Subject: Mine disposal vehicle for crew training

Hello,

Our minehunter crews need a recoverable underwater mine disposal vehicle that carries an inert drill dummy, and a deck cradle to stow it on. We practise the whole run: launch, search, drop the dummy beside a practice mine, recover. We would take ten sets a year.

The dummy weighs 126.6 kg. It must drop on command, but must not be able to drop in the first 3 m of water. The pilot stays on the ship and needs live camera and sonar pictures from 800 m away. Working depth is 300 m, with all electrics sealed to IP68. We want 5 knots loaded, and one hour with every drive at its rating. Our standard for such equipment is 110 V DC, and it may draw no more than 6.9 kW.

The stowage bay is 3.6 m long, 1.3 m wide and 2.3 m high, for vehicle and cradle together. The crane lifts 700 kg at full reach, and the deck there may carry 950 kg. The crane sling ends in a shackle with a 12 mm pin and a 24 mm gap, and the deck takes M12 bolts. The sling must not come loose under load, yet the crew must be able to cast it off from the deck once the vehicle floats, with no swimmer. The vehicle rides on deck in a seaway, and its electronics must survive the slamming.

We are aiming at 160,000 euros a set. You are a marine fabrication and machine shop. We won't pay for injection moulds or casting patterns at ten a year, and we know your lathe takes nothing over 300 mm across.

Please send us a proposal.

Regards,
Training equipment office

**Design reasoning**

**What the sea and the ship ask**

- Pressure at 300 m: 1,025 × 9.81 × 300 = 3.0 MPa.
- Drag at 5 knots (2.57 m/s), with about 0.30 m² of frontal area and an assumed coefficient of 0.5: 510 N, or 1.3 kW of thrust power.
- Energy: 6.9 kW for one hour.
- Lift: the shape displaces about 510 kg of sea, so the vehicle must weigh that. I allow 600 kg for trapped water, and double it for a snatch: 11.8 kN.

**Choosing the layout**

| Question | Chosen | Rejected, and why |
|---|---|---|
| Power | Battery aboard | 110 V from the ship: 63 A over 800 m with a 20 % drop needs 80 mm² cores, about 1.1 t of copper. A higher voltage saves copper but adds a winch and converters. |
| Pilot's link | Fibre paid out by the vehicle | Paid out by the ship, 800 m of 0.7 mm line is dragged through the water: about 60 N at a friction coefficient of 0.01. |
| Pressure hull | Two hulls of 324 mm, one above the other | One hull of equal section is 458 mm across and needs a 14 mm wall for equal stress. It also gives up the low battery and high buoyancy. |
| Steering | Four thrusters at the corners of the stern | Rudders do nothing at a standstill beside a mine. |
| Motor pods | Oil-filled, slightly above sea pressure | In a dry pod the sea pushes a 20 mm shaft inward with 3.0 × 314 = 940 N, and the seal holds 30 bar. |

The battery lies in the lower hull and the electronics in the upper one. Two 5052 plates, 40 mm apart, join the hulls and run forward to carry sonar, camera and dummy. The dummy hangs ahead of the short lower hull.

**Hulls that stay round**

Both hulls are 12-inch 6061 pipe with a 10 mm wall. Hoop stress is 3.0 × 162 / 10 = 49 MPa. The limit is buckling, and the soft metal at the welds. As a perfect tube, the 1,880 mm upper hull would buckle at about 5.6 MPa. A T-ring welded in at mid-length raises that to about 11 MPa. With the tubes gauged round within 0.5 mm, I estimate first yield at 420 m, still to be tested.

Welding distorts the ends, so the cap seats are bored afterwards. Each cap has two 5 mm O-rings, squeezed 20 %.

**Thrust and an hour of battery**

Each main motor gives 8.3 N·m at 1,500 rpm, or 1.3 kW. An ideal 230 mm disc makes 525 N from that at a standstill, so 500 N is my load case for shaft, bearings and dowel. The four give 5.2 kW, four times the thrust power needed. They stand 700 mm apart across and 555 mm in height, so unequal thrust turns and pitches the vehicle. Direct drive needs no gearbox. Two 6204 bearings take thrust both ways.

Two 350 W ducted thrusters hold depth. All six motors give 5.9 kW. At about 88 % efficiency, with 0.2 kW for the 24 V loads, that draws 6.9 kW. Five 22.2 V, 65 Ah packs in series hold 7.2 kWh.

**Floating level**

Blocks of 250 kg/m³ foam lie in the frame, nose and tail cones. Nine places take 1 kg trim weights, and four are filled for sea water of 1,025 kg/m³. I estimate that the loaded vehicle then dives 3 kg light, still to be tested.

**Letting the dummy go, and only then**

A 180 mm steel bar in the dummy, 524 mm long, weighs 105 kg and brings its mass centre under a single lug. A 12 mm pin carries the lug in double shear: 1,242 N / (2 × 111 mm²) = 5.6 MPa. With friction of 0.3 at the lug and 0.2 in the acetal guides, drawing the pin takes 620 N in air at first. Once it has left the forward guide, the other guide carries it as a cantilever, and the force can rise to 1,242 × (0.3 + 2 × 0.2) = 870 N. The actuator gives 1,000 N and locks itself. Its power needs both a command and a depth switch that closes at 0.5 bar.

**A hook that the load holds shut**

The hook stays on the sling. Its bill passes through an eye over the mass centre, and a lever closes the throat. The shackle pulls 13 mm beside the lever's pivot, so 5.9 kN holds it shut with about 78 N·m. Afloat, one line lifts the lever and a second rolls the bill out. A second eye, further aft, lifts the vehicle without its dummy.

**A cradle that catches a swinging vehicle**

A conical cup catches the front foot up to 30 mm out of place. Rubber-lined webs carry the lower hull astern. Both saddles stand on wire-rope isolators. Tubes and thin welded boxes keep the cradle near 240 kg.

**Pieces and processes at ten a year**

The price and the ban on moulds lead to stock pipe, flat plate and printed nylon.

| Pieces | Material | Process and what it asks |
|---|---|---|
| Hull tubes, end rings | 6061-T6 | Sawn, welded; seats bored last |
| Caps, hull frame | 6061-T6 | Over 300 mm, so milled from sawn discs |
| Pod housings, tails, heads | 6061-T6 | Turned; seats of the tails and heads cut in one chucking |
| Shafts | 316 | Turned, ground at the seats |
| Frame plates, trays, dock plate | 5052-H32 | Laser; trays bent |
| Tail cones | 5052-H32 | Spun by an outside shop, as 324 mm is too wide for our lathe; slots open to the rim |
| Nose fairings, side panels | ABS | Formed over a plug; bent hot |
| Propellers, guards, ducts, fin | PA12 | Printed, so no moulds |
| Floats | Closed-cell foam | Routed, sawn or turned |
| Pod noses, propeller cones | Acetal | Turned |
| Hook; lifting plate | 42CrMo4; 316 | Laser, drilled; hook then tempered |
| Cradle | S235 | Laser, sawn, welded, painted |

Motors, bearings, seals, battery packs, connectors, sonar, lamps, camera, beacon, actuator and isolators are bought.

**Leads and service**

The main power cable runs low between the frame plates, with the smaller leads above it. One cable arches from the lower tail to the frame. Slots let the tail cones slide off over plugged-in leads. The electronics tray draws out astern on its cap, and its forward leads end in a blind-mate connector, so none trails behind it. Pulling the stop plug opens the battery isolator.

**Order of assembly**

1. Weld the cradle, and bolt on its isolators and saddles. Weld and bore the hulls, then anodise and paint them.
2. Build the frame on its starboard plate.
3. Load the hulls and bolt them to the frame.
4. Fit vertical thrusters, harness, foam and skin.
5. Fill and bleed the pods, then clamp them on.
6. Fit fin, mast and lifting gear, and the tail cones once every plug is locked.
7. Raise the dummy and lower the vehicle on to its cradle.

**Check against the brief**

| Target | Verdict |
|---|---|
| 126.6 kg, dropped on command | Met: at most 870 N needed in air, 1,000 N available |
| No drop in the first 3 m | To be tested: the switch closes at 0.5 bar, nominally 5.0 m over the switch and 5.4 m over the dummy's axis when level; at 0.3 bar it would close at 2.98 m, with no allowance for its tolerance. The loading plug bridges it and must come out before launch, so it hangs on a short lead fixed to the deck and cannot leave with the vehicle |
| 300 m, IP68 | To be tested; estimated first yield at 420 m |
| 800 m reach | Met on a direct run: 1,000 m of fibre, against 854 m on the slant at full depth; a winding search uses up the rest, 146 m, so I must know the length of your search track to size the winding |
| 5 knots | To be tested |
| One hour at full rating | Missed: 7.2 / 6.9 = 1.04 h on nominal capacity, with no reserve for fast discharge, cold or ageing. It needs 80 Ah packs: 8.9 kWh, of which the hour takes 78 %, for about 10 kg more battery and, to float it, 10 / (1.025 − 0.25) = 13 litres more foam, whose room is still to be found |
| 110 V, 6.9 kW | Voltage met, at 111 V nominal; 6.9 kW rests on the assumed efficiency and is to be tested. Short peaks would draw more, so the control computer holds the total to 6.9 kW, by the current that the battery manager reads |
| Bay 3.6 × 1.3 × 2.3 m | Met: 3,200 × 1,144 × 2,050 mm |
| Crane 700 kg | Met: 600 kg with allowance, to be weighed |
| Deck 950 kg | Met: 840 kg on the same basis |
| M12 deck bolts, 12 mm shackle | Met: 13.5 mm holes; a 14 mm bore for the pin, 23 mm wide |
| Sling secure, cast off from deck | To be tested; hook estimated at 620 MPa in a snatch, needs a proof load |
| Slamming | Missed: each rear isolator, rated 3 kN, already carries about 2.0 kN at rest, so a slam of 0.5 g more reaches its rating. The rear pair must be heavier: a slam of n g more asks 2.0 × (1 + n) kN of each, and I still need the ship's slamming acceleration to size them. The front pair, at about 0.9 kN each, reaches its rating at 2.3 g more. What the isolators pass on must then be checked against the electronics' shock ratings |
| 160,000 euros | Not costed; stock pipe, printed parts and formed sheet serve it, but bought units, outside work and our own hours must be added up before release |

Two more points stay open. Without its dummy the vehicle is 82 kg light (800 N). Even with ideal ducts the two vertical thrusters would give only about 380 N, so the drop ends the run. The vehicle then rises nose first, so it must be well clear of the ship. The computer also brakes the rise with the four main thrusters astern, at 800 / 4 = 200 N each; whether they reach that astern is to be tested. If they don't, or if you need it to hold depth after the drop, it needs a tank that takes in up to 82 kg of sea, which isn't in the model yet. Please tell me whether the run may end at the drop. The fibre drum is used once, which adds a cost to every run, still to be priced for you to decide on.

The model below still has the 65 Ah packs, without the added foam, and the 3 kN rear isolators. Both hold up its release.

design.py (build123d, millimetres) builds the pieces and their assembly, and ends with product, the parts list, where each made piece names the folder of its shop programs. Its other words: bodies: what moves as one, the first standing still; joins: how the copies of a body hold; joints: a tree, each at 0 in the pose drawn; after: joints that move first; loose: taken away before the rest moves; stops: copies that meet at the end of a range; springs: their two ends; cables: drawn only; order: each copy with the way it comes from, and how far; show: about six seconds of the product at work; slack: loose by nature, but captive; yearly: how many are made in a year; spec: the ratings, loads, sizes and flows of such a product; drives: what moves each axis; tools: tool points with their payload; balances: it walks, flies, swims or balances. Part 1 of 6:

FILE: design.py
"""Mine disposal vehicle with an inert drill dummy, on its deck cradle. X points forward, Y to port, Z up from the deck."""

import functools
import math

from build123d import *


PORT, STARBOARD = 1, -1
SIDES = (PORT, STARBOARD)
PITCH = {2: 0.4, 3: 0.5, 4: 0.7, 5: 0.8, 6: 1, 8: 1.25, 10: 1.5, 12: 1.75, 16: 2}
CLEARANCE = {2: 2.4, 3: 3.4, 4: 4.5, 5: 5.5, 6: 6.6, 8: 9, 10: 11, 12: 13.5, 16: 17.5}
INSERTS = {2: 4, 4: 10, 5: 12}  # heat-set in the printed pieces: thread and length
SINK = 0.3  # countersunk heads lie this far under the face
X, Y, Z = Vector(1, 0, 0), Vector(0, 1, 0), Vector(0, 0, 1)


def sin(degrees):
    return math.sin(math.radians(degrees))


def cos(degrees):
    return math.cos(math.radians(degrees))


def tan(degrees):
    return math.tan(math.radians(degrees))


def polar(radius, degrees, z=0):
    return Vector(radius * cos(degrees), radius * sin(degrees), z)


def hole(at, along, d, depth, **more):
    """A drilled hole. more: countersink (diameter), ream (diameter), angle (180 for a flat bottom)."""
    return dict(at=tuple(at), along=tuple(along), d=d, depth=depth, **more)


def clear(at, along, m, depth, sunk=False):
    """A clearance hole for a screw of size m."""
    return hole(at, along, CLEARANCE[m], depth, **({"countersink": round(2.24 * m + 2 * SINK, 2)} if sunk else {}))


def tapped(at, along, m, thread, pitch=None):
    """A tapped hole, drilled three pitches deeper than its thread."""
    lead = pitch or PITCH[m]
    return hole(at, along, round(m - lead + 0.01, 1), thread + 3 * lead, tap=m, tap_depth=thread, **({"pitch": pitch} if pitch else {}))


def inserted(at, along, m):
    """The hole for a heat-set insert."""
    return hole(at, along, m + 1, INSERTS[m] + 4, insert=m)


def radial(kind, radius, z, angles, *sizes, **more):
    """Holes that point at the Z axis."""
    return [kind(polar(radius, a, z), -polar(1, a), *sizes, **more) for a in angles]


# ---------------------------------------------------------------- hulls
HULL_D, HULL_WALL = 324, 10  # 12 inch pipe for 300 m, round within 0.5 after welding: the soft metal at the seams first yields at 420 m
HULL_R, BORE_R = HULL_D / 2, HULL_D / 2 - HULL_WALL
UPPER_Z, LOWER_Z = 1525, 995
UPPER_X, LOWER_X = (-1030, 850), (-1160, 110)
RING_L, RING_BEVEL = 100, 8  # the end rings are welded on from inside, through the whole wall, and their seats are bored afterwards
RING_STEP, RING_LEAD_IN = 1.2, 20  # the O-rings are squeezed on a cone of this angle
HULL_FRAME_X, HULL_FRAME_L, HULL_FRAME_T, HULL_FRAME_DEPTH = sum(UPPER_X) / 2, 50, 12, 45  # a T-ring, welded in between the halves of the upper tube
RELIEF_L, RELIEF_R = 14, BORE_R + RING_STEP  # the mouth is wider, so that the O-rings pass the screw holes unsqueezed
CAP_FLANGE, CAP_SPIGOT, CAP_PLAY = 10, 42, 0.15  # spigot and seals
CAP_POCKET_R, CAP_FLOOR = 135, 20
CAP_GROOVES, CAP_GROOVE_W, CAP_GROOVE_DEPTH, CAP_CORD = (-22, -33), 6.6, 4, 5
O_RING_STRETCH = 1.02
CAP_SCREW_IN, CAP_ANGLES = 9, range(0, 360, 60)  # flush screws
CONE_WALL, CONE_SEAT, CONE_SEAT_BORE_R, CONE_SCREW_IN, CONE_ANGLES = 3, 20, 140, 10, range(45, 360, 90)
CONE_SEAT_R = HULL_R - CONE_WALL - 0.3
TAIL_CONES = {"upper": (390, 75), "lower": (275, 92)}  # length, radius at the small end
CONE_STRAIGHT, CONE_CORNER, CONE_HOLE = 25, 12, 70
CONE_SLOT_W, AERIAL_LEAD_X, MAIN_LEAD_X = 20, -1118, -1290  # slots, open to the rim, let the leads out
CONE_DRAIN_D, CONE_DRAIN_ANGLE = 12, 270  # the sea runs out at the lowest point of each cone, just behind its seat
BELL_LENGTH, BELL_R, BELL_BOLT_R = 70, 65, 47
HULL_NOSE_R, HULL_NOSE_RIM, HULL_NOSE_BOSS_R, HULL_NOSE_H, HULL_NOSE_BOLT_R, HULL_NOSE_ANGLES = 145, 14, 102, 85, 131, range(15, 360, 30)
RAIL_LENGTH, RAIL_H, RAIL_BOLT_UP, RAIL_BOLTS = 700, 30, 17, (80, 260, 440, 620)
RAIL_STARTS = (("lower", -650), ("upper", -650), ("upper", 120))
RAIL_PLAY, RAIL_BEVEL, RAIL_LEAD_IN = 0.2, 6, 2  # the welds fill the bevels, flush with the sides, which stay bare
POD_SOCKET_R, POD_SOCKET_ANGLES, MAIN_SOCKET_Y = 112, (15, 165), -108
FORE_SOCKETS = [(x, y) for x in (30, -30) for y in (5, 40, 75, 110)]
SPOOL_SOCKET, FIBRE_SOCKET, AERIAL_SOCKETS = (-62, 85), (62, 85), ((-16, 95), (16, 95))
AFT_SOCKETS = [SPOOL_SOCKET, FIBRE_SOCKET, *AERIAL_SOCKETS]
VENT_AT, DEPTH_SENSOR_AT, DEPTH_SWITCH_AT, CAP_ANODE_AT, LEAK_PROBE_Y = (-20, -112), (0, 58), (20, -112), (-65, -95), -124
CHARGE_ANGLE, BURST_AT, BURST_THREAD = 200, (35, -105), 36  # on the battery's cap
CHARGE_OUT, CHARGE_PLUG_L, HAND_HOLE_D = 60, 40, 70  # the charger is plugged in from the port side, through a hole in the cone
SIGNAL_THREAD, POWER_THREAD, ELBOW_OUT, PLUG_OUT, SOCKET_IN = 12, 20, 35, 48, 16  # wet-mate connectors
COAX_PLUG_D, PLUG_WAY_D = 13, 30  # the aerials' plugs, and the holes that pass the 26 mm power plugs
ANODE_D, ANODE_T, ANODE_THREAD = 36, 10, 7.5  # each has its own screw, in a bare thread of the piece that it protects
WEIGHT_D, WEIGHT_H, AFT_WEIGHTS = 64, 30, ((55, -20), (-55, -20), (0, 98), (68, 80), (-68, 80))  # trim weights of 1 kg, and their places on the battery's cap

# ---------------------------------------------------------------- frame
GAP, PLATE_T = 40, 6
PLATE_Y = GAP / 2 + PLATE_T
FRAME_LOW, FRAME_HIGH = LOWER_Z + HULL_R + 2, UPPER_Z - HULL_R - 2
STERN_X, STERN_POST = -762, 80
FRAME_OUTLINE = [(STERN_X, FRAME_LOW), (1230, FRAME_LOW, 30), (1300, 1105, 20), (1410, 1105, 10), (1440, 1152, 10), (1550, 1152, 10), (1550, 1545, 30), (1470, 1600, 30),
                 (1330, 1662, 60), (975, 1662, 20), (975, FRAME_HIGH, 20), (STERN_X, FRAME_HIGH)]
FRAME_WINDOWS = [(-565, 1270, 200, 106), (-340, 1262, 150, 90), (-140, 1262, 150, 90), (125, 1262, 110, 90), (1340, 1300, 110, 150), (1340, 1480, 110, 110), (1110, 1480, 130, 100),
                 (480, 1280, 150, 70), (650, 1280, 130, 70), (1020, 1295, 110, 100), (1200, 1295, 110, 100), (1455, 1470, 80, 110)]
SEAM_X = 1113
RIB_XS, RIB_BOLT_ZS, RIB_FLANGE, RIB_WALL, RIB_TOP, RIB_MITRE = (305, 864, SEAM_X), (1205, 1305), 60, 6, 1350, 30
CROSS_T, CROSS_ZS, CROSS_CABLE_ZS = 30, (1190, 1330), (1243, 1277)
STERN_SCREW_X, STERN_SCREW_ZS, STERN_CABLE_Z, STOP_PLUG_Z = -705, (1210, 1275, 1334), 1236, 1312
STOP_NECK_D, STOP_NECK_OUT, STOP_LEAD_PLUG_L = 10, 12, 40  # the stop socket reaches right through the stern post, and is plugged in ahead of it
MAIN_LEAD_D, BOOT_D, BOOT_L = 14, 26, 100
SHELF_X, SHELF_Z, SHELF_BOLTS = (1470, 1665), 1235, (1490, 1530)
CAMERA_BLOCK_X, CAMERA_BLOCK_Z, CAMERA_BLOCK_BOLTS = (1442, 1563), 1152, (1458, 1486)
POST_BLOCK_X, POST_BLOCK_Z, POST_BLOCK_BOLTS = (1385, 1475), 1550, (1400, 1460)
BLOCK_T = 30
RIDGE_XS, RIDGE_BOLT_Z, RIDGE_SCREW_Y, RIDGE_LENGTH = (1039, 1159), 1640, 11, 40
BRACKET_BOLTS = ((1520, 1300), (1520, 1370))
KEEL_BOLTS = ((1325, 1128), (1385, 1128))
ANODE_X = -480  # on both sides of each hull's rail
FORE_WEIGHT_XS, TRIM_BLOCK_X, TRIM_BLOCK_BOLTS = range(970, 1181, 70), (950, 1200), (1005, 1160)
WEIGHTS_FITTED = (3, 1)  # aft and forward, for sea water of 1025 kg/m3; each is worth 2 kg/m3

# ---------------------------------------------------------------- skin
SKIN_T, FLANK_Y, SEAM_GAP = 4, 145, 1
PANEL_TOP, PANEL_BOTTOM, PANEL_AFT = 1443, 1126, STERN_X
PANEL_BEND_X, PANEL_BEND_R, PANEL_TAPER, PANEL_HEEL_R = 130, 2000, 10.5, 40
PANEL_SLOT = 4  # the screws at the first rib locate a panel, and the others lie in slots that let it grow
PANEL_SCREWS = [(RIB_XS[0], 1239), (RIB_XS[0], 1336), (RIB_XS[1], 1400)]
SEAM_SCREW_OFF, SEAM_SCREW_ZS = 18, (1226, 1357)
VENT_XS, VENT_Z, VENT_D = (222, 612, 1002), 1439, 14
STAY_X, STAY_Z, STAY_FIX_X = -283, 1372, -262
PANEL_CABLE, PANEL_CABLE_W = (-352, 1378), 12  # a notch in the upper edge
FAIRING_AFT, FAIRING_OVERRUN = UPPER_X[1] + CAP_FLANGE + 2, 3
HULL_TOP = UPPER_Z + HULL_R
FAIRING_ROWS = [  # x, top, bottom, half width of the crown and of the flank, height of the crown and of the chin
    (820, HULL_TOP, 1048, HULL_R, FLANK_Y, HULL_R, 90),
    (1200, HULL_TOP, 1048, HULL_R, FLANK_Y, HULL_R, 90),
    (1320, 1680, 1048, 156, 139, 160, 90),
    (1405, 1663, 1053, 145, 127, 158, 90),
    (1480, 1634, 1066, 130, 112, 156, 92),
    (1550, 1591, 1085, 112, 95, 150, 95),
    (1612, 1535, 1116, 90, 76, 138, 98),
    (1657, 1472, 1163, 66, 57, 112, 92),
    (1686, 1413, 1218, 41, 37, 76, 68),
    (1700, 1362, 1288, 17, 16, 26, 26)]
CHIN_X, WINDOW_X, WINDOW_ZS, TRIM_R = 1295, 1664, (1277, 1375), 11
NOSE_SCREWS = ((1648, 1404), (1640, 1249), (1618, 1222), (1572, 1150), (1657, 1183), (1608, 1123))
LAMP_AT, LAMP_D, LAMP_SUNK = (1622, 1168), 66, 12  # the lamp stands wholly behind the skin, which comes off without it
KEEL_X, KEEL_Y, KEEL_Z, FOOT_X, FOOT_D, FOOT_H = (1300, 1412), 44, 1016, 1347, 64, 60
POST_X, POST_D, POST_TOP, POST_SHANK, FLASHER_D, FLASHER_SEAT = 1437, 42, 1698, 50, 34, 50
EYE_X, EYE_Z, EYE_HOLE, EYE_T, EYE_BOLTS = 1099, 1704, 22, 12, ((1080, 1630), (1118, 1630))
SONAR_X, SONAR_D, SONAR_H, WINDOW_R, WINDOW_T = 1622, 104, 116, 62, 3
WINDOW_VENT_R, WINDOW_VENT_D, WINDOW_VENT_ANGLES = 55, 5, range(0, 360, 45)  # in the roof, over the gap round the sonar

# ---------------------------------------------------------------- buoyancy
FLOAT_Y, FLOAT_SINK, FLOAT_SINK_D = PLATE_Y + 9, 16, 32
FLOAT_T, FLOAT_ZS, FLOAT_LOW = 104, (1160, 1360), 1132
FLOATS = {  # outline, thickness, tie rods
    "Aft float": ([(60, FLOAT_ZS[0]), (125, FLOAT_ZS[0], 12), (125, 1140), (272, 1140), (272, FLOAT_ZS[1]), (60, FLOAT_ZS[1])], FLOAT_T, ((95, 1200), (230, 1305))),
    "Flank float": ([(338, FLOAT_LOW), (560, FLOAT_LOW), (560, FLOAT_ZS[0] + 4, 12), (590, FLOAT_ZS[0] + 4, 12), (590, FLOAT_LOW), (752, FLOAT_LOW), (752, FLOAT_ZS[0], 12), (831, FLOAT_ZS[0]),
                     (831, FLOAT_ZS[1]), (338, FLOAT_ZS[1])], FLOAT_T, ((385, 1210), (760, 1310))),
    "Bow float": ([(897, FLOAT_LOW), (1080, FLOAT_LOW), (1080, 1422, 12), (1146, 1422, 12), (1146, FLOAT_LOW + 4), (1242, FLOAT_LOW + 4), (1242, 1592), (975, 1592), (975, 1355, 12), (897, 1355)], FLOAT_T,
                  ((1010, 1215), (1015, 1560), (1200, 1215))),
    "Nose float": ([(1245, 1150), (1436, 1150), (1436, 1565), (1400, 1588), (1330, 1612), (1245, 1612)], 78, ((1340, 1190), (1340, 1565)))}
FLOAT_BLOCKS = {  # bonded on: its float, then from and to in x, y and z
    "Collar float": ("Bow float", (897, 975), (45, 139), (1368, 1592)),
    "Crown float": ("Bow float", (977, 1242), (FLOAT_Y, 95), (1592, 1646)),
    "Tip float": ("Nose float", (1436, 1491), (FLOAT_Y, 101), (1162, 1545))}
CORE_FLOAT_XS, CORE_FLOAT_Z = (1037, 1192, 1322), 1319  # between the frame plates
STERN_FLOAT_X, STERN_FLOAT_ZS, STERN_FLOAT_T = (-455, 58), (1186, 1258), 72  # two layers, bonded to the panel to stiffen it
SHOULDER_FLOAT_XS, SHOULDER_FLOAT_Y = (166, 461, 708), 97
TAIL_FLOATS, DISC_FLOAT_D, DISC_FLOAT_T = {"lower": (140, 40), "upper": (135, 110)}, 290, 82  # end, from the small end of its cone, and bore

# ---------------------------------------------------------------- main thrusters; z runs forward from the housing's aft end
POD_X, POD_Y, POD_ZS, POD_D = -740, 350, (1550, LOWER_Z), 140
POD_R, POD_BORE_R, POD_SPIGOT_R = POD_D / 2, 60, 59.9  # hard anodising takes 0.04 of the gap
HOUSING_L, HEAD_END, SPIGOT_L, POD_ANGLES = 280, 420, 36, range(45, 360, 90)
POD_SCREW_IN, POD_GROOVE_IN, POD_GROOVE_W, POD_GROOVE_R, POD_CORD = 10, 24, 4, 57.6, 3
POD_RELIEF, POD_RELIEF_L = 0.7, 15  # the O-rings pass the screw holes unsqueezed
STATOR_Z, STATOR_BORE, ROTOR_D, ROTOR_SEAT = (50, 150), 66, 64, 25
BEARING_W, BEARING_SEAT_R, FRONT_BEARING_Z, FRONT_BEARING_W, FRONT_SEAT_R = 14, 23.5, 246, 12, 21  # 6204 pair and 6004, H7 seats
THRUST_Z = SPIGOT_L - 2 * BEARING_W
SEAL_L, SEAL_SEAT_L, SEAL_SEAT_R, SEAL_WASHER_T, CIRCLIP_T = 37.5, 8, 17.5, 3, 1.2  # EN 12756 face seal for a 20 mm shaft, length L1K
SEAL_BACK = THRUST_Z - CIRCLIP_T - SEAL_WASHER_T
SEAL_Z = SEAL_BACK - SEAL_L + SEAL_SEAT_L
TAIL_END, TAIL_END_R, GUARD_SEAT_R, GUARD_SEAT_Z, BUSH_L = -120, 32, 64, (-28, -4), 20
BUSH_PLAY, FLUSH_Z = 0.25, -45  # pressing the bush in leaves 0.16 of it; the sea passes its grooves and leaves by a hole at the seal
RETAINER_T, RETAINER_BOLT_R = 4, 38
SHAFT_END, SHAFT_SHOULDER, SHAFT_D, STUB_D, PIN_Z = -170, -124, 20, 16, -133
HEAD_WALL_Z, HEAD_CHAMBER_R, BLADDER_Z, BLADDER_FLANGE, POD_PLUG_Z, POD_PLUG_RISE = 285, 55, 400, 3, 362, 30
OIL_PISTON_R, OIL_PISTON_L, OIL_PISTON_FLOOR, OIL_BORE_R, BLADDER_T = 35, 48, 5, 41, 0.8  # the diaphragm rolls between piston and bore
OIL_PISTON_Z, OIL_STROKE, BLADDER_FOLD_Z = 378, 20, 415  # filled to mid-stroke, with 90 ml in hand each way
POD_ANODE_Z, POD_ANODE_DEPTH = 176, 9  # its screw's hole has a flat bottom, which leaves a wall to the oil
DRIVER_R, DRIVER_BOLT_R, DRIVER_ANGLES, SPACER_H, BOARD_T = 53, 47, (60, 180, 300), 10, 1.6
SPRING_D, SPRING_WIRE, SPRING_COILS, SPRING_FREE, SPRING_SEAT_Z = 56, 4, 6, 118, 458  # keeps the oil 0.25 bar above the sea, and 0.13 bar at the end of the stroke
NOSE_DRAIN_D, NOSE_DRAIN_RAKE, NOSE_DRAIN_ANGLES = 5, 30, {PORT: 135, STARBOARD: 225}  # the nose is fitted with its drain in line with the lowest screw
PROP_R, PROP_PITCH, PROP_Z, PROP_HUB_END, PROP_CONE_L = 115, 180, -149, -172, 33
PROP_BLADE = [(20, 38, 14), (45, 52, 11), (75, 66, 7.5), (100, 54, 4.5), (PROP_R, 22, 2.5)]  # radius, chord, thickness; 11 MPa at the root under 500 N
GUARD_R, GUARD_RING_Z, GUARD_RING_T, MESH_BAR, MESH_RIBS, SCREEN_DEPTH = 130, (-175, -147), 6, 2.5, 32, 50
BAND_Z, BAND_T, BAND_EAR, BAND_BEND_R, BAND_FLAT, BAND_SQUEEZE = (200, 320), 3, 48, 4, 4, 0.4
STRUT_T, STRUT_BOLT_Y, STRUT_BOLT_OFF, TONGUE_T, TONGUE_L = 16, POD_Y - 108, 35, 8, 58
DOWEL_D, DOWEL_L, DOWEL_OUT = 5, 16, 4.5  # in the end of each strut: it clocks the pod, and takes thrust and torque

# ---------------------------------------------------------------- vertical thrusters
DUCT_AT, DUCT_R, DUCT_T, DUCT_H = (-157, 272, 1556), 75, 6, 78
DUCT_LUG_W, DUCT_LUG_END, DUCT_BOLT_Y, DUCT_BOLT_OFF, DUCT_BRACKET_W = 110, 194, 179, 42, 124
FENDER_D, FENDER_SPAN, FENDER_SOCKET, FENDER_ANGLE, FENDER_ZS = 6, (DUCT_R, 205), 14, 126, (-20, 32)
DUCT_SCREW_ANGLES = (40, 95)
LIFT_MOTOR_D, LIFT_MOTOR_FACE, LIFT_MOTOR_END, LIFT_BOLT_R = 48, -12, -114, 16
LIFT_PITCH, LIFT_HUB_Z, SPINNER_TOP = 85, (-1, 36), 94
LIFT_BLADE = [(16, 26, 6), (34, 38, 4.5), (52, 44, 3.5), (66, 26, 2.5)]

# ---------------------------------------------------------------- fin, mast and lifting fitting
FIN_T, FIN_RAIL_X, FIN_RAIL_H, CHEEK_T = 40, (-1025, -770), 25, 3
FIN_BASE, FIN_TOP = HULL_TOP + FIN_RAIL_H, 1846
FIN_OUTLINE = [(-900, FIN_BASE), (-900, FIN_TOP), (-1245, FIN_TOP, 14), (-1245, HULL_TOP + 3), (-1028, HULL_TOP + 3), (-1028, FIN_BASE)]
CHEEK_OUTLINE = [(-1099, HULL_TOP + 4, 5), (-852, HULL_TOP + 4, 5), (-852, 1774, 5), (-1099, 1774, 5)]
FIN_BOLTS, FIN_RAIL_BOLTS, MAST_BOLTS = ((-1070, 1745), (-930, 1755)), ((-1000, 1701), (-875, 1701)), ((-874, 1730), (-874, 1760))
MAST_X, MAST_TOP, BEACON_X, BEACON_D, BEACON_TOP, BEACON_CAP = (-899, -849), 1993, -809, 76, 2008, 42
STRAP_ZS, STRAP_H, STRAP_T = (1850, 1962), 32, 3
AERIALS = ((-1088, 62), (-1156, 46))  # x, height
AERIAL_THREAD, AERIAL_STUD = 16, 16  # its hole passes the plug
LIFT_T, LIFT_EYE, LIFT_EYE_D, LIFT_BOLT_XS, LIFT_BOLT_Z, LIFT_RAIL = 12, (-8, 1738), 36, range(-200, 101, 100), HULL_TOP + 12, (-360, 135, 14, 23)
LIFT_SLOT, LIFT_KNOB_X, LIFT_STUD_X = LIFT_T + 0.4, -345, -284
LIFT_TOP, LIFT_RAIL_TOP, AFT_EYE, AFT_EYE_D = 1770, HULL_TOP + LIFT_RAIL[3], (-197, 1728), 26  # the aft eye takes the same hook, once the dummy is gone
LIFT_OUTLINE = [(-269, HULL_TOP + 1), (133, HULL_TOP + 1), (133, 1716, 6), (22, LIFT_TOP, 20), (-174, LIFT_TOP, 20), (-269, 1721, 6)]
# The hook stands across the lifting plate. Its sizes are in y and z, from the top of the plate, round which its bill curves.
HOOK_T, BILL_RS, BILL_SPAN, BILL_TIP = 12, (28, 48), 110, 7  # 260 MPa under the vehicle's weight
HOOK_HEAD, HOOK_HEAD_R, HOOK_NECK_ANGLE, HOOK_BELLY_ANGLE, HOOK_BACK, HOOK_THROAT = Vector(-78, 68), 17, 70, 15, -122, (-100, -42, 24)
HOOK_SLING, HOOK_LINE_HOLE, HOOK_TIP_OUT = Vector(-117, 78), (-84, -58, 8), 125  # the sling pulls 13 mm beside the pivot, and so holds the lever shut with 66 N m
HANDLE_D, HANDLE_L, HANDLE_STUD = 20, 120, 14
LEVER_T, LEVER_PLAY, LEVER_LIFT, LEVER_PIVOT_D, LEVER_STOP_D, LEVER_LINE_HOLE = 5, 0.5, 52, 14, 6, (54, 54, 5)
LEVER_OUTLINE = [(-138, 66, 16), (-74, 49, 60), (39, 11, 7), (65, 57, 7), (51, 65, 7), (30, 33, 4), (-66, 83, 40), (-130, 99, 16)]
LEVER_BUSH_D, LEVER_BUSH_BORE = 20, 14  # for the pin of a 12 mm shackle
LATCH_WIRE, LATCH_R, LATCH_TURNS, LATCH_PITCH, LATCH_PRELOAD = 3, 13.5, 6, 3.3, 40  # the lever's torsion spring: 1 N m shut, 2.3 N m open
LATCH_LEG, LATCH_LEG_ANGLES, LATCH_BEND_R = 42, (58, -5), 6
HULL_EYE_X, HULL_EYE_ANGLE, HULL_EYE_R, HULL_EYE_T = -614, 40, 16, 5

# ---------------------------------------------------------------- chin camera
CAMERA_AT, DOME_R, DOME_T = (1531, 0, 1057), 42, 4
CAMERA_R, CAMERA_BORE_R, CAMERA_Z, CAMERA_ROOF = 52, 38, (16, CAMERA_BLOCK_Z - CAMERA_AT[2]), 68
DOME_FLANGE_R, DOME_FLANGE_T, DOME_BOLT_R, CAMERA_BOLT_X = 44.5, 4, 48, 22
YOKE_Y, YOKE_BOLT_X, BALL_R, BALL_Y, TILT_RANGE = (16, 22), 32, 27, 15, 90

# ---------------------------------------------------------------- fibre spool
SPOOL_X, SPOOL_R, SPOOL_CORE_R, SPOOL_Y, SPOOL_FLANGE_T = -1200, 80, 45, 44, 5
SLEEVE_R, WINDING_R = 50, 72  # wound ashore and used once; the motor holds 4 N of back tension, and the vehicle's way draws the line off
SPOOL_CHEEK_Y, SPOOL_CHEEK_T, SPOOL_CHEEK_W, SPOOL_CHEEK_R, SPOOL_FOOT, SPOOL_BOLT_R = 48, 4, 78, 5, 30, 17

# ---------------------------------------------------------------- battery and electronics
PACKS, PACK_L, PACK_R, PACK_FLAT = 5, 140, 135, 100
RACK_ROD_R, RACK_ANGLES, RACK_SPACER, DISC_T = 118, range(45, 360, 90), 260, 12
GLIDE_D, GLIDE_H, GLIDE_STEM, GLIDE_ANGLES = 12, 6, (5, 8), (235, 305)  # each disc stands in the bore on two nylon glides
BUFFER_ANGLES, BUFFER_SQUEEZE = (55, 125), 0.7  # and two rubber buffers hold it down on them, however the bore is out of round
DISC_R = BORE_R - GLIDE_H
RACK_X = LOWER_X[0] + CAP_FLOOR + RACK_SPACER
TRAY_Z, TRAY_W, TRAY_L, TRAY_T, TRAY_R, TRAY_FLANGE, TRAY_BOLT_Y = UPPER_Z - 35, 190, 860, 3, 4, 45, 75
TRAY_RAIL, TRAY_RAIL_Y, TRAY_RAIL_IN, TRAY_RAIL_SCREWS = (8, 25), 88, 10, range(50, TRAY_L, 190)
FUSE_BOARD, CONTROL_BOARD, BOARD_HOLE_IN = (160, 110), (100, 70), 5
TRAY_BOARDS = {"Fuse board": (130, FUSE_BOARD), "Control board": (300, CONTROL_BOARD)}  # distance from the tray's fore end, size
TRAY_UNITS = {"Converter": (430, (110, 150, 45)), "Computer": (570, (120, 150, 60)), "Multiplexer": (700, (90, 130, 40)), "Attitude sensor": (800, (50, 60, 25))}
DOCK, DOCK_UP, DOCK_WINDOW, DOCK_PIN_X, DOCK_PIN = (140, 50), 47, (100, 36), 60, (8, 18)  # the blind-mate connector of the tray: face, height over the axis, room for its leads, guide pins
DOCK_PLATE_T, DOCK_PLATE_R, DOCK_BOLT_R, DOCK_ANGLES = 4, 136, 122, (10, 36, 144, 170)
RACK_UNITS = {  # place on the disc, size
    "Contactor": ((-36, 74), (56, 50, 70)), "Main fuse": ((36, 74), (64, 30, 34)), "Isolator": ((112, 0), (50, 56, 70)), "Battery manager": ((0, -100), (110, 56, 40))}
RACK_BOARD_AT = (0, -12)
FUSE_INLETS, FUSE_OUTLETS = ((64, 22), (64, -22)), [(-66, y) for y in (40, 20, 0, -20, -40)]  # plus and minus; two-pole terminals
CONTROL_TERMINALS = {"supply": (-26, -28), "computer": (0, -28), "aft": (26, -28), "fore": (0, 27)}
DRIVER_INLET, DRIVER_PHASES, DRIVER_HALL, DRIVER_BUS = (41, 0), [(6, y) for y in (21, 0, -21)], (-32, -25), (-16, -43)
TERMINAL_H = 9

# ---------------------------------------------------------------- inert dummy of 126.6 kg and its release
DUMMY_X, DUMMY_Z, DUMMY_R, DUMMY_BARREL, DUMMY_END, DUMMY_END_R, DUMMY_WALL = 700, 982, 148, 280, 290, 58, 3
BALLAST_X, BALLAST_D, BALLAST_L, BALLAST_STUB_D, ROOT_GAP = 776, 180, 524, 40, 0.1  # it brings the centre of mass under the lug
DUMMY_BAND_X, DUMMY_BAND_W, DUMMY_BAND_T = 782, 26, 1.5
LUG_X, LUG_T, LUG_W, LUG_FOOT, PIN_AXIS_Z, RELEASE_PIN_D, RELEASE_STROKE = 753, 10, 36, 96, 1215, 12, 40
LUG_SCREW_OFF, LUG_SPACER_D, LUG_SEAT, LUG_POINT = 31, 22, BALLAST_D / 2 - 1, (3, 7)  # two screws hold it to the ballast
TAIL_STAY_X, TAIL_STAY_W, TAIL_STAY_Z = 257, 16, 1000
GUIDE_T, GUIDE_BOLT_ZS, GUIDE_XS = 24, (1172, 1194), (LUG_X - 14, LUG_X + LUG_T + 14)
ACTUATOR_X, ACTUATOR_BOLT_XS, ROD_END = (495, 670), (520, 645), 715
SADDLE_XS, SADDLE_T, SADDLE_Y, SADDLE_BOLT_Z = (575, 818), 20, 90, 1176
HANG_PLAY = 1  # in the lug's hole and under the saddles, so that the pin goes home whatever the tolerances

# ---------------------------------------------------------------- cradle
LEG_D, LEG_WALL, LEG_Y, FRONT_LEG_X, REAR_LEG_X = 114, 6, 310, 1335, -300
LEG_R = LEG_D / 2
SOLE_T, SOLE_W, SOLE_TOE, SOLE_HEEL = 10, 140, 115, 250
REAR_SOLE_TOE, REAR_DRAIN = 165, 85  # its deck bolts stand clear behind the head strip, and the box ahead of that drains
WEB_T, MOUNT_T, SLOPE = 5, 10, 50
GUSSET_TOP, GUSSET_EAR, GUSSET_SHOULDER, GUSSET_SLANT, GUSSET_ANGLE, GUSSET_R = 270, 25, 58, 204, 62, 20
TOE_RIB, HEEL_RIB, RIB_T = (46, 108), (40, 56), 8
FRONT_MOUNT, REAR_MOUNT = (1302, 885), (-645, 720)  # x and z of the shock mount's seat
FRONT_TOP, REAR_TOP, SEAT_PLATE = (-142, 142, 206), (-212, 425, 220), (262, 150)
SHOCK_H, SHOCK_LOW_BOLT, SHOCK_HIGH_BOLT, ROPE_D = 84, 124, 98, 14
HEAD_AFT, HEAD_KNEE_Z, HEAD_SLANT, HEAD_ANGLE, HEAD_R = -857, 582, 412, 11, 50
TIE_END = 70  # the mill is too short for a whole tie, so its coped ends are welded on
TIE_D, TIE_WALL, TIE_Z, CROSS_TIE_D, CROSS_TIE_X, CROSS_TIE_ZS = 76, 4, 362, 66, -342, (352, 594)
ARCH_X, ARCH_Z, ARCH_RS, ARCH_FOOT_Z, ARCH_W, ARCH_BLOCK, ARCH_BLOCK_H = 1368, 600, (215, 262), 745, 56, 76, 65
ARCH_SPANS = (45, 55)
FRONT_WEB_XS, SADDLE_WEB_T, UPRIGHT, UPRIGHT_Y, UPRIGHT_ZS = (1225, 1373), 8, (140, 50), 150, (925, 1103)
FRONT_WEB_TOP, PAD_H = 948, 28
CUP_FLOOR, CUP_PLAY, CUP_MOUTH_R, CUP_DEPTH, CUP_WALL = KEEL_Z - FOOT_H - FRONT_WEB_TOP, 1, 62, 32, 5  # it catches the foot 30 mm out of place in any direction
STRAP_PIN_Z, STRAP_PIN_OUT, STRAP_EAR_XS = 1075, 22, (1237, 1338)
REAR_WEB_XS, LINER_T, LINER_W, END_BLOCK = (-693, -605), 5, 24, (502, 572, 952, 1024)
STRAP_BOLT = (492, 1012)  # y and z, through both webs of the rear saddle: the lashing strap hooks round it
HULL_LINER_SPAN, POD_LINER_SPAN = (-50, 50), (-28, 48)
POD_LINER_R = POD_R + 3  # the hull carries the weight, and the pods only stop it rolling
CLEAT_XS, CLEAT_Z, CLEAT_OUT, CLEAT_HORN = (-656, -462), 667, 56, 28

# ---------------------------------------------------------------- standard parts, all stainless A4; threads without a lock of their own are set with locking compound, which also isolates them in aluminium
STANDARD = {
    "Cap screw": "ISO10642 M6x20", "Cone screw": "ISO7380 M5x12", "Bell screw": "ISO4762 M5x16", "Hull nose screw": "ISO4762 M6x30",
    "Anode screw": "ISO7380 M5x16", "Rail anode screw": "ISO7380 M5x25", "Probe screw": "ISO4762 M4x45", "Weight bolt": "ISO4017 M8x45",
    "Frame bolt": "ISO4017 M8x60", "Frame nut": "ISO4032 M8", "Rib bolt": "ISO4762 M8x75", "Bracket bolt": "ISO4017 M8x80",
    "Stern screw": "ISO7380 M6x20", "Stern bolt": "ISO7380 M8x25", "Stay screw": "ISO4762 M6x25", "Panel screw": "ISO7380 M6x16", "Skin screw": "ISO7380 M5x16", "Nose screw": "ISO7380 M4x14",
    "Ridge screw": "ISO4762 M5x16", "Strap bolt": "ISO4017 M10x110", "Strap nut": "ISO10511 M10",
    "Sonar screw": "ISO4762 M6x40", "Window screw": "ISO7380 M4x10", "Post screw": "ISO4762 M8x45", "Flasher screw": "ISO4762 M4x8",
    "Float rod": "ROD M8x268", "Nose float rod": "ROD M8x216",
    "Pod screw": "ISO10642 M5x16", "Retainer screw": "ISO4762 M4x12", "Guard screw": "ISO7380 M4x14", "Screen screw": "TAPPING 3.5x16", "Propeller screw": "ISO4762 M6x30", "Drive pin": "ISO2338 5x36",
    "Band bolt": "ISO4017 M8x30", "Band nut": "ISO10511 M8", "Pod dowel": f"ISO2338 {DOWEL_D}x{DOWEL_L}", "Pod nose screw": "ISO10642 M5x20",
    "Duct bolt": "ISO4762 M6x50", "Duct screw": "TAPPING 3.5x6.5", "Lift motor screw": "ISO4762 M4x14", "Spinner screw": "ISO4762 M5x30",
    "Fin bolt": "ISO7380 M6x55", "Fin nut": "ISO4032 M6", "Strap screw": "ISO7380 M5x16", "Lift bolt": "ISO4017 M10x55", "Lift nut": "ISO4032 M10", "Lift rail screw": "ISO4762 M8x12",
    "Lever bolt": "ISO4017 M10x65", "Lever nut": "ISO10511 M10", "Lever stop": f"ISO2338 {LEVER_STOP_D}x24",
    "Camera screw": "ISO4762 M6x40", "Dome screw": "ISO4762 M3x16", "Yoke screw": "ISO4762 M4x12", "Tilt motor screw": "ISO4762 M2x6", "Tilt pin": "ISO2338 4x12",
    "Cheek screw": "ISO4762 M6x16", "Spool screw": "ISO7380 M4x10",
    "Rack rod": "ROD M8x1010", "Rack nut": "ISO4032 M8", "Tray screw": "ISO4762 M6x16", "Dock screw": "ISO4762 M4x18", "Unit screw": "ISO4762 M4x10", "Rack unit screw": "ISO10642 M4x20",
    "Board screw": "ISO7045 M3x6", "Board nut": "ISO4032 M3",
    "Ballast bolt": "ISO7380 M10x20", "Lug screw": "ISO10642 M10x90", "Actuator screw": "ISO7380 M6x16", "Shock screw": "ISO4762 M10x25", "Seat screw": "ISO4762 M10x20"}
BEARINGS = {6204: (20, 47, 14, 28.6), 6004: (20, 42, 12, 27), 684: (4, 9, 4, 5.6)}  # bore, outside, width, outside of the inner ring
WASHER_T = 1.6
WASHERS = {  # standard, screw, outside, thickness
    "Panel washer": ("DIN 9021 washer", 6, 18, WASHER_T), "Float washer": ("DIN 9021 washer", 8, 24, 2), "Thrust washer": ("ISO7089", 16, 30, 3),
    "Seal washer": ("ISO7089", 20, 37, SEAL_WASHER_T), "Stay washer": ("DIN 9021 washer", 5, 15, 1.2), "M10 washer": ("ISO7089", 10, 20, 2),
    "M6 washer": ("ISO7089", 6, 12, WASHER_T), "M8 washer": ("ISO7089", 8, 16, WASHER_T)}


# ================================================================ shapes that many pieces share
def place(origin, z=Z, x=None):
    return Location(Plane(origin, x_dir=x, z_dir=z))


def forward(x, y=0, z=0):
    """The piece's Z points forward and its Y up."""
    return place((x, y, z), X, Y)


def astern(x, y=0, z=0):
    return place((x, y, z), -X, -Y)


def outboard(side, x, y, z):
    """The piece's Z points outboard and its Y up."""
    return place((x, side * y, z), side * Y, -side * X)


def upright(middle_y, thickness, x=0, z=0, way=1):
    """For a plate drawn in side view; with way = -1 its X points aft."""
    return place((x, middle_y + way * thickness / 2, z), -way * Y, way * X)


def heads(where, holes, proud=0):
    """The places of screws that go into these holes of a piece."""
    return [where * place(Vector(h["at"]) - Vector(h["along"]) * (proud - SINK * ("countersink" in h)), -Vector(h["along"])) for h in holes]


def outline(corners):
    """A face through corners (x, y) or (x, y, radius)."""
    points, runs = [Vector(c[0], c[1]) for c in corners], []
    for i, corner in enumerate(corners):
        p = points[i]
        back, ahead = (points[i - 1] - p).normalized(), (points[(i + 1) % len(points)] - p).normalized()
        if len(corner) == 2:
            runs.append([p])
        else:
            half = back.get_angle(ahead) / 2
            runs.append([p + back * (corner[2] / tan(half)), p + (back + ahead).normalized() * (corner[2] / sin(half) - corner[2]), p + ahead * (corner[2] / tan(half))])
    edges = [Edge.make_three_point_arc(*run) for run in runs if len(run) == 3] + [Edge.make_line(a[-1], b[0]) for a, b in zip(runs, runs[1:] + runs[:1])]
    face = Face(Wire(edges))
    return face if face.normal_at().Z > 0 else -face


def chain(points):
    """Edges through (u, v) points; (u, v, radius) is reached by an arc, counter-clockwise if the radius is positive."""
    edges = []
    for a, b in zip(points, points[1:]):
        start, end = Vector(a[0], a[1]), Vector(b[0], b[1])
        chord = end - start
        if len(b) == 3:
            rise = math.copysign(abs(b[2]) - math.sqrt(max(b[2] ** 2 - chord.length ** 2 / 4, 0)), b[2])
            edges.append(Edge.make_three_point_arc(start, (start + end) / 2 + chord.cross(Z).normalized() * rise, end))
        elif chord.length > 1e-6:
            edges.append(Edge.make_line(start, end))
    return edges


def half_section(outside, inside=()):
    """The face that is revolved: both lists run from the low end to the high end, in (radius, z)."""
    inside = list(inside) or [(0, outside[0][1]), (0, outside[-1][1])]
    ends = chain([inside[0][:2], outside[0][:2]]) + chain([outside[-1][:2], inside[-1][:2]])
    return Plane.XZ * Face(Wire(chain(outside) + chain(inside) + ends))


def strip_line(steps, t, offset):
    """The line through a bent strip at offset above its underside. steps: flat lengths and (angle, inside radius) bends, up if positive."""
    at, heading, points = Vector(0, offset), 0, [(0, offset)]
    for step in steps:
        if isinstance(step, tuple):
            angle, way = step[0], math.copysign(1, step[0])
            radius = step[1] + (t - offset if angle > 0 else offset)
            for _ in range(2):
                at += polar(2 * radius * sin(abs(angle) / 4), heading + angle / 4)
                heading += angle / 2
                points.append((at.X, at.Y, way * radius))
        else:
            at += polar(step, heading)
            points.append((at.X, at.Y))
    return points


def strip_section(steps, t):
    """A bent strip seen along Y. It starts along +X with its underside on z = 0."""
    return half_section(strip_line(steps, t, 0), strip_line(steps, t, t))


def drill(holes):
    """Cuts holes out of the part that is being built; threads are plain, at their major diameter."""
    cutters = []
    for h in holes:
        r, mouth = h.get("ream", h["d"]) / 2, h.get("countersink", 0) / 2
        side = [(mouth, -1), (mouth, 0), (r, mouth - r)] if mouth else [(h["tap"] / 2, -1), (h["tap"] / 2, h["tap_depth"]), (r, h["tap_depth"])] if "tap" in h else [(r, -1)]
        cutters.append(place(h["at"], h["along"]) * Solid.revolve(half_section([*side, (r, h["depth"])]), 360, Axis.Z))
    for cutter in cutters:
        add(cutter, mode=Mode.SUBTRACT)


def rod(start, end, d):
    start, end = Vector(start), Vector(end)
    return Solid.make_cylinder(d / 2, (end - start).length, Plane(start, z_dir=end - start))


def block(x, y, z):
    """A box between two values on each axis."""
    return Solid.make_box(abs(x[1] - x[0]), abs(y[1] - y[0]), abs(z[1] - z[0]), Plane((min(x), min(y), min(z))))


def about(half):
    return (-half, half)


def make_plate(face, thickness, holes=(), drilled=()):
    """A flat piece; holes are (x, y, diameter) and are cut with the outline."""
    with BuildPart() as part:
        with BuildSketch():
            add(face)
            for x, y, d in holes:
                with Locations((x, y)):
                    Circle(d / 2, mode=Mode.SUBTRACT)
        extrude(amount=thickness)
        drill(drilled)
    return part.part


def make_turned(outside, inside=(), holes=(), grooves=()):
    """A round piece about Z; grooves are (from z, to z, root radius)."""
    with BuildPart() as part:
        revolve(half_section(outside, inside), Axis.Z)
        for z0, z1, root in grooves:
            revolve(half_section([(root + 30, z0), (root + 30, z1)], [(root, z0), (root, z1)]), Axis.Z, mode=Mode.SUBTRACT)
        drill(holes)
    return part.part


def make_ring(d, bore, z0, z1):
    return make_turned([(d / 2, z0), (d / 2, z1)], [(bore / 2, z0), (bore / 2, z1)] if bore else ())


def make_bar(bar):
    """A sawn length along Z. bar: section, length, holes, and the mitres of its ends, which lean with X."""
    s, spare = bar["section"], 150
    with BuildPart() as part:
        with BuildSketch(Plane.XY.offset(-spare)):
            if s["type"] in ("round", "tube"):
                Circle(s["d"] / 2)
                if "wall" in s:
                    Circle(s["d"] / 2 - s["wall"], mode=Mode.SUBTRACT)
            elif s["type"] == "rect":
                Rectangle(s["w"], s["h"])
            elif s["type"] == "box":
                RectangleRounded(s["w"], s["h"], 2 * s["wall"])
                RectangleRounded(s["w"] - 2 * s["wall"], s["h"] - 2 * s["wall"], s["wall"], mode=Mode.SUBTRACT)
            elif s["type"] == "angle":
                Polygon((0, 0), (s["w"], 0), (s["w"], s["wall"]), (s["wall"], s["wall"]), (s["wall"], s["h"]), (0, s["h"]), align=None)
            else:
                Rectangle(s["w"], s["h"], align=(Align.CENTER, Align.MIN))
                with Locations((0, s["wall"])):
                    Rectangle(s["w"] - 2 * s["wall"], s["h"], align=(Align.CENTER, Align.MIN), mode=Mode.SUBTRACT)
        extrude(amount=bar["length"] + 2 * spare)
        split(bisect_by=Plane((0, 0, 0), z_dir=(-tan(bar.get("start", 0)), 0, 1)), keep=Keep.TOP)
        split(bisect_by=Plane((0, 0, bar["length"]), z_dir=(-tan(bar.get("end", 0)), 0, 1)), keep=Keep.BOTTOM)
        drill(bar["holes"])
    return part.part


def flat_bar(w, h, length, holes=(), **mitres):
    return dict(section=dict(type="rect", w=w, h=h), length=length, holes=list(holes), **mitres)


def tube(d, wall, length, holes=(), **mitres):
    return dict(section=dict(type="tube", d=d, wall=wall) if wall else dict(type="round", d=d), length=length, holes=list(holes), **mitres)


def make_strip(steps, t, width, holes=()):
    with BuildPart() as part:
        extrude(strip_section(steps, t), width / 2, dir=Y, both=True)
        drill(holes)
    return part.part


def blade(rows, pitch, hand):
    """A propeller blade along X, lofted through oval sections that lie on its helix."""
    sections = []
    for radius, chord, thick in rows:
        lean = math.degrees(math.atan(pitch / (2 * math.pi * radius)))
        sections.append(Wire.make_ellipse(chord / 2, thick / 2, Plane((radius, 0, 0), x_dir=(0, cos(lean), hand * sin(lean)), z_dir=X)))
    return Solid.make_loft(sections)


@functools.cache
def make_standard(name):
    """Screws, nuts, rods and pins by their names in STANDARD."""
    kind, size = STANDARD[name].split()
    d, length = (*map(float, size.lstrip("M").split("x")), 0)[:2]
    flats = {3: 5.5, 6: 10, 8: 13, 10: 16}.get(d)
    shank = [(d / 2 - 0.1 * d, -length), (d / 2, 0.1 * d - length)]
    with BuildPart() as part:
        if kind in ("ISO4032", "ISO10511"):
            with BuildSketch():
                RegularPolygon(flats / 2, 6, major_radius=False)
                Circle(d / 2, mode=Mode.SUBTRACT)
            extrude(amount={3: 2.4, 6: 5.2, 8: 6.8, 10: 8.4}[d] + (2.4 if kind == "ISO10511" else 0))
        elif kind == "ISO2338":
            revolve(half_section([(d / 2 - 0.5, 0), (d / 2, 0.5), (d / 2, length - 0.5), (d / 2 - 0.5, length)]), Axis.Z)
        elif kind == "ISO4017":
            revolve(half_section([*shank, (d / 2, 0)]), Axis.Z)
            with BuildSketch():
                RegularPolygon(flats / 2, 6, major_radius=False)
            extrude(amount={8: 5.3, 10: 6.4}[d])
        else:
            cap = {2: 3.8, 3: 5.5, 4: 7, 5: 8.5, 6: 10, 8: 13, 10: 16}.get(d, 0) / 2
            button = {4: 7.6, 5: 9.5, 6: 10.5, 8: 14, 10: 17.5}.get(d, 0) / 2
            head = {"ISO4762": [(d / 2, 0), (cap, 0), (cap, 0.9 * d), (cap - 0.1 * d, d)], "ISO10642": [(d / 2, -0.62 * d), (1.12 * d, 0)],
                    "ISO7380": [(d / 2, 0), (button, 0), (button, 0.08 * d), (0.4 * d, 0.55 * d, 0.8 * d)]}.get(kind, [(d / 2, 0)])
            if kind in ("ISO7045", "TAPPING"):
                head = [(d / 2, 0), (0.93 * d, 0), (0.93 * d, 0.36 * d), (0.55 * d, 0.8 * d)]
            revolve(half_section([*shank, *head]), Axis.Z)
            if kind != "ROD":
                with BuildSketch(Plane.XY.offset(head[-1][1])):
                    RegularPolygon(0.3 * d, 6, major_radius=False)
                extrude(amount=-0.4 * d, mode=Mode.SUBTRACT)
    return part.part


def make_washer(name):
    _, m, d, thickness = WASHERS[name]
    return make_ring(d, m + (1 if m > 12 else 0.4), 0, thickness)


def make_insert(m):
    return make_ring(m + 1, m, -INSERTS[m], 0)


def make_o_ring(bore, cord):
    with BuildPart() as part:
        Torus((bore + cord) / 2, cord / 2)
    return part.part


def make_connector(thread, elbow=False, plug_d=None):
    """A keyed wet-mate bulkhead socket with its plug and sealing ring; an elbow is turned until its cable leaves along +X, and locked by its ring nut."""
    r = (plug_d or thread + 6) / 2
    with BuildPart() as part:
        add(rod((0, 0, -SOCKET_IN), (0, 0, 0), thread))
        with BuildSketch():
            RegularPolygon(thread / 2 + 3, 6, major_radius=False)
        extrude(amount=7)
        revolve(half_section([(r - 2, 7), (r - 2, 10), (r, 10), (r, PLUG_OUT - 10), (r - 3, PLUG_OUT)]), Axis.Z)
        if elbow:
            add(rod((0, 0, 12), (0, 0, 20), 2 * r + 3))
            add(rod((0, 0, ELBOW_OUT), (ELBOW_OUT, 0, ELBOW_OUT), thread - 2))
    return part.part


def make_unit(size):
    """A cased unit that stands on z = 0, with two tapped holes underneath."""
    with BuildPart() as part:
        Box(*size, align=(Align.CENTER, Align.CENTER, Align.MIN))
        fillet(part.edges().filter_by(Axis.Z), 4)
        drill(unit_holes(size))
    return part.part


def unit_holes(size):
    return [tapped((s * (size[0] / 2 - 10), 0, 0), Z, 4, 10) for s in (-1, 1)]


def board_holes(size):
    """One at each corner; the fuse board has two more beside its fuses."""
    return [(sx * (size[0] / 2 - BOARD_HOLE_IN), sy * (size[1] / 2 - BOARD_HOLE_IN)) for sx in ((-1, 0, 1) if size == FUSE_BOARD else (-1, 1)) for sy in (-1, 1)]


def make_board_spacer():
    """A hexagon spacer with an M3 stud below and an M3 hole above."""
    with BuildPart() as part:
        with BuildSketch():
            RegularPolygon(2.75, 6, major_radius=False)
        extrude(amount=SPACER_H)
        add(rod((0, 0, -8), (0, 0, 0), 3))
        drill([hole((0, 0, SPACER_H), -Z, 3, 7)])
    return part.part


# ================================================================ pressure hulls
def strut(rise, width, end, bolt_y, bolt_off, m, dowel=False):
    """A flat bar that is welded to the side of a hull, rise above its axis."""
    root = math.sqrt(HULL_R ** 2 - rise ** 2)
    holes = [clear((STRUT_T / 2, s * bolt_off, bolt_y - root), -X, m, STRUT_T + 4) for s in (-1, 1)]
    holes += [hole((0, 0, end - root), -Z, DOWEL_D - 0.2, DOWEL_L - DOWEL_OUT, ream=DOWEL_D - 0.02, angle=180)] * dowel
    return dict(flat_bar(STRUT_T, width, end - root, holes, start=-round(math.degrees(math.asin(rise / HULL_R)))), root=root)


UPPER_TUBE = tube(HULL_D, HULL_WALL, (UPPER_X[1] - UPPER_X[0] - HULL_FRAME_L) / 2 - RING_L)
LOWER_TUBE = tube(HULL_D, HULL_WALL, LOWER_X[1] - LOWER_X[0] - 2 * RING_L)
RING_HOLES = radial(clear, HULL_R, -CAP_SCREW_IN, CAP_ANGLES, 6, HULL_WALL + 3, sunk=True)
UPPER_STRUT, LOWER_STRUT = (strut(z - axis, BAND_Z[1] - BAND_Z[0], POD_Y - POD_R, STRUT_BOLT_Y, STRUT_BOLT_OFF, 8, dowel=True) for z, axis in zip(POD_ZS, (UPPER_Z, LOWER_Z)))
DUCT_LUG = strut(POD_ZS[0] - UPPER_Z, DUCT_LUG_W, DUCT_LUG_END, DUCT_BOLT_Y, DUCT_BOLT_OFF, 6)


def rail(w, h, length, holes, bevels):
    """bevels: the side (in X), the edge (in Y) and the size of each. The edge at -Y stands on the hull."""
    return dict(flat_bar(w, h, length, holes), bevels=bevels)


RAIL_W, RAIL_BOLT_Y = GAP - RAIL_PLAY, RAIL_BOLT_UP - RAIL_H / 2
WELD_BEVELS = [(s, -1, RAIL_BEVEL) for s in SIDES]

RAIL = rail(RAIL_W, RAIL_H, RAIL_LENGTH, [*(clear((RAIL_W / 2, RAIL_BOLT_Y, z), -X, 8, GAP + 4) for z in RAIL_BOLTS),
                                          *(tapped((s * RAIL_W / 2, RAIL_BOLT_Y, x - RAIL_STARTS[1][1]), -s * X, m, 14) for x, m in ((STAY_FIX_X, 6), (ANODE_X, 5)) for s in SIDES)],
            [*WELD_BEVELS, *((s, 1, RAIL_LEAD_IN) for s in SIDES)])
FIN_RAIL = rail(FIN_T, FIN_RAIL_H, FIN_RAIL_X[1] - FIN_RAIL_X[0], [*(clear((FIN_T / 2, z - HULL_TOP - FIN_RAIL_H / 2, x - FIN_RAIL_X[0]), -X, 6, FIN_T + 4) for x, z in FIN_RAIL_BOLTS),
                                                                  tapped((0, FIN_RAIL_H / 2, BEACON_X - FIN_RAIL_X[0]), -Y, 10, 16)], WELD_BEVELS)
LIFT_RAIL_Y = LIFT_BOLT_Z - HULL_TOP - LIFT_RAIL[3] / 2
LIFT_RAILS = {s: rail(*LIFT_RAIL[2:], LIFT_RAIL[1] - LIFT_RAIL[0], [
    *(clear((LIFT_RAIL[2] / 2, LIFT_RAIL_Y, x - LIFT_RAIL[0]), -X, 10, LIFT_RAIL[2] + 5) for x in LIFT_BOLT_XS),
    (tapped if s == PORT else clear)((LIFT_RAIL[2] / 2, LIFT_RAIL_Y, LIFT_KNOB_X - LIFT_RAIL[0]), -X, 10, LIFT_RAIL[2] + 4),
    tapped((0, LIFT_RAIL[3] / 2, LIFT_STUD_X - LIFT_RAIL[0]), -Y, 8, 14)], [(s, -1, RAIL_BEVEL), (-s, 1, 1)]) for s in SIDES}
RING_CONE_L = RING_STEP / tan(RING_LEAD_IN)


def make_upper_tube():
    return make_bar(UPPER_TUBE)


def make_lower_tube():
    return make_bar(LOWER_TUBE)


def make_hull_ring():
    """The seat of a cap; z = 0 is the end of the hull."""
    inside = [(BORE_R + RING_BEVEL, -RING_L), (BORE_R, RING_BEVEL - RING_L), (BORE_R, -RELIEF_L - RING_CONE_L), (RELIEF_R, -RELIEF_L), (RELIEF_R, -1), (RELIEF_R + 1, 0)]
    return make_turned([(HULL_R, -RING_L), (HULL_R, 0)], inside, RING_HOLES)


DOCK_PLATE_SCREWS = [tapped(polar(DOCK_BOLT_R, a, HULL_FRAME_T / 2), -Z, 6, HULL_FRAME_T + 3) for a in DOCK_ANGLES]


def make_hull_frame():
    """It is a length of the shell, and so bears on it all round; its web also carries the dock. It is bevelled and welded like the end rings."""
    end, web, bore = HULL_FRAME_L / 2, HULL_FRAME_T / 2, BORE_R - HULL_FRAME_DEPTH
    half = [(bore, web), (BORE_R, web), (BORE_R, end - RING_BEVEL), (BORE_R + RING_BEVEL, end)]
    return make_turned([(HULL_R, -end), (HULL_R, end)], [*((r, -z) for r, z in half[::-1]), *half], DOCK_PLATE_SCREWS)


def make_hull_eye():
    """For a lashing; it stands on y = 0."""
    with BuildSketch() as face:
        Circle(HULL_EYE_R)
        split(bisect_by=Plane.XZ, keep=Keep.BOTTOM)
    return make_plate(face.sketch, HULL_EYE_T, [(0, HULL_EYE_R / 2, 7)])


def make_strut(bar):
    """It ends in a tongue for the ears of the pod band."""
    with BuildPart() as part:
        add(make_bar(bar))
        for s in (-1, 1):
            add(block((s * TONGUE_T / 2, s * STRUT_T), about(bar["section"]["h"]), (bar["length"] - TONGUE_L, bar["length"])), mode=Mode.SUBTRACT)
    return part.part


def make_upper_strut():
    return make_strut(UPPER_STRUT)


def make_lower_strut():
    return make_strut(LOWER_STRUT)


def make_duct_lug():
    return make_bar(DUCT_LUG)


def make_bevelled(bar):
    w, h = bar["section"]["w"] / 2, bar["section"]["h"] / 2
    with BuildPart() as part:
        add(make_bar(bar))
        for side, edge, size in bar["bevels"]:
            extrude(outline([(side * w, edge * h), (side * (w - size), edge * h), (side * w, edge * (h - size))]), bar["length"], mode=Mode.SUBTRACT)
    return part.part


def make_rail():
    return make_bevelled(RAIL)


def make_fin_rail():
    return make_bevelled(FIN_RAIL)


def make_port_lift_rail():
    return make_bevelled(LIFT_RAILS[PORT])


def make_starboard_lift_rail():
    return make_bevelled(LIFT_RAILS[STARBOARD])


def socket(x, y, thread):
    """A hole tapped right through a cap."""
    return tapped((x, y, CAP_FLANGE), -Z, thread, CAP_FLANGE + CAP_FLOOR + 4, 1.5)


CAP_PILOT_R, CAP_PILOT_L = RELIEF_R - CAP_PLAY, RELIEF_L - 0.5
CAP_SCREWS = radial(tapped, CAP_PILOT_R, -CAP_SCREW_IN, CAP_ANGLES, 6, 14)
CONE_SCREWS = radial(tapped, CONE_SEAT_R, CAP_FLANGE + CONE_SCREW_IN, CONE_ANGLES, 5, 12)
POD_SOCKETS = [socket(*tuple(polar(POD_SOCKET_R, a))[:2], POWER_THREAD) for a in POD_SOCKET_ANGLES]
SPOOL_FOOT_Y = SPOOL_CHEEK_Y + SPOOL_CHEEK_T + SPOOL_CHEEK_R + SPOOL_FOOT
CHEEK_SCREWS = [tapped((sx * (SPOOL_FOOT_Y - 12), sy * 29, CAP_FLANGE), -Z, 6, 14) for sx in (-1, 1) for sy in (-1, 1)]
TRAY_SCREWS = [tapped((s * TRAY_BOLT_Y, TRAY_Z - UPPER_Z - TRAY_FLANGE + 14, -CAP_FLOOR), Z, 6, 15) for s in (-1, 0, 1)]
RACK_RODS = [tapped(polar(RACK_ROD_R, a, -CAP_FLOOR), Z, 8, 16) for a in RACK_ANGLES]
HULL_NOSE_SCREWS = [tapped(polar(HULL_NOSE_BOLT_R, a, CAP_FLANGE), -Z, 6, 18) for a in HULL_NOSE_ANGLES]
CHARGE_AT = tuple(polar(POD_SOCKET_R, CHARGE_ANGLE))[:2]
CAP_ANODE, PROBE_SCREW = tapped((*CAP_ANODE_AT, CAP_FLANGE), -Z, 5, ANODE_THREAD), tapped((0, LEAK_PROBE_Y, -CAP_FLOOR), Z, 4, 13)
WEIGHT_HOLES = [tapped((x, y, CAP_FLANGE), -Z, 8, 17) for x, y in AFT_WEIGHTS]
CAPS = {  # whether it carries a tail cone, and the holes in its two faces
    "upper fore": (False, [socket(0, MAIN_SOCKET_Y, POWER_THREAD), *(socket(x, y, SIGNAL_THREAD) for x, y in FORE_SOCKETS), CAP_ANODE]),
    "upper aft": (True, [*POD_SOCKETS, *(socket(x, y, SIGNAL_THREAD) for x, y in (*AFT_SOCKETS, VENT_AT, DEPTH_SENSOR_AT, DEPTH_SWITCH_AT)), *CHEEK_SCREWS, *TRAY_SCREWS, CAP_ANODE, PROBE_SCREW]),
    "lower aft": (True, [*POD_SOCKETS, socket(0, 0, POWER_THREAD), socket(*CHARGE_AT, POWER_THREAD), socket(*VENT_AT, SIGNAL_THREAD), dict(socket(*BURST_AT, BURST_THREAD), angle=180),
                         *RACK_RODS, *WEIGHT_HOLES, CAP_ANODE, PROBE_SCREW]),
    "lower fore": (False, HULL_NOSE_SCREWS)}
CAP_LEAD_IN = 1
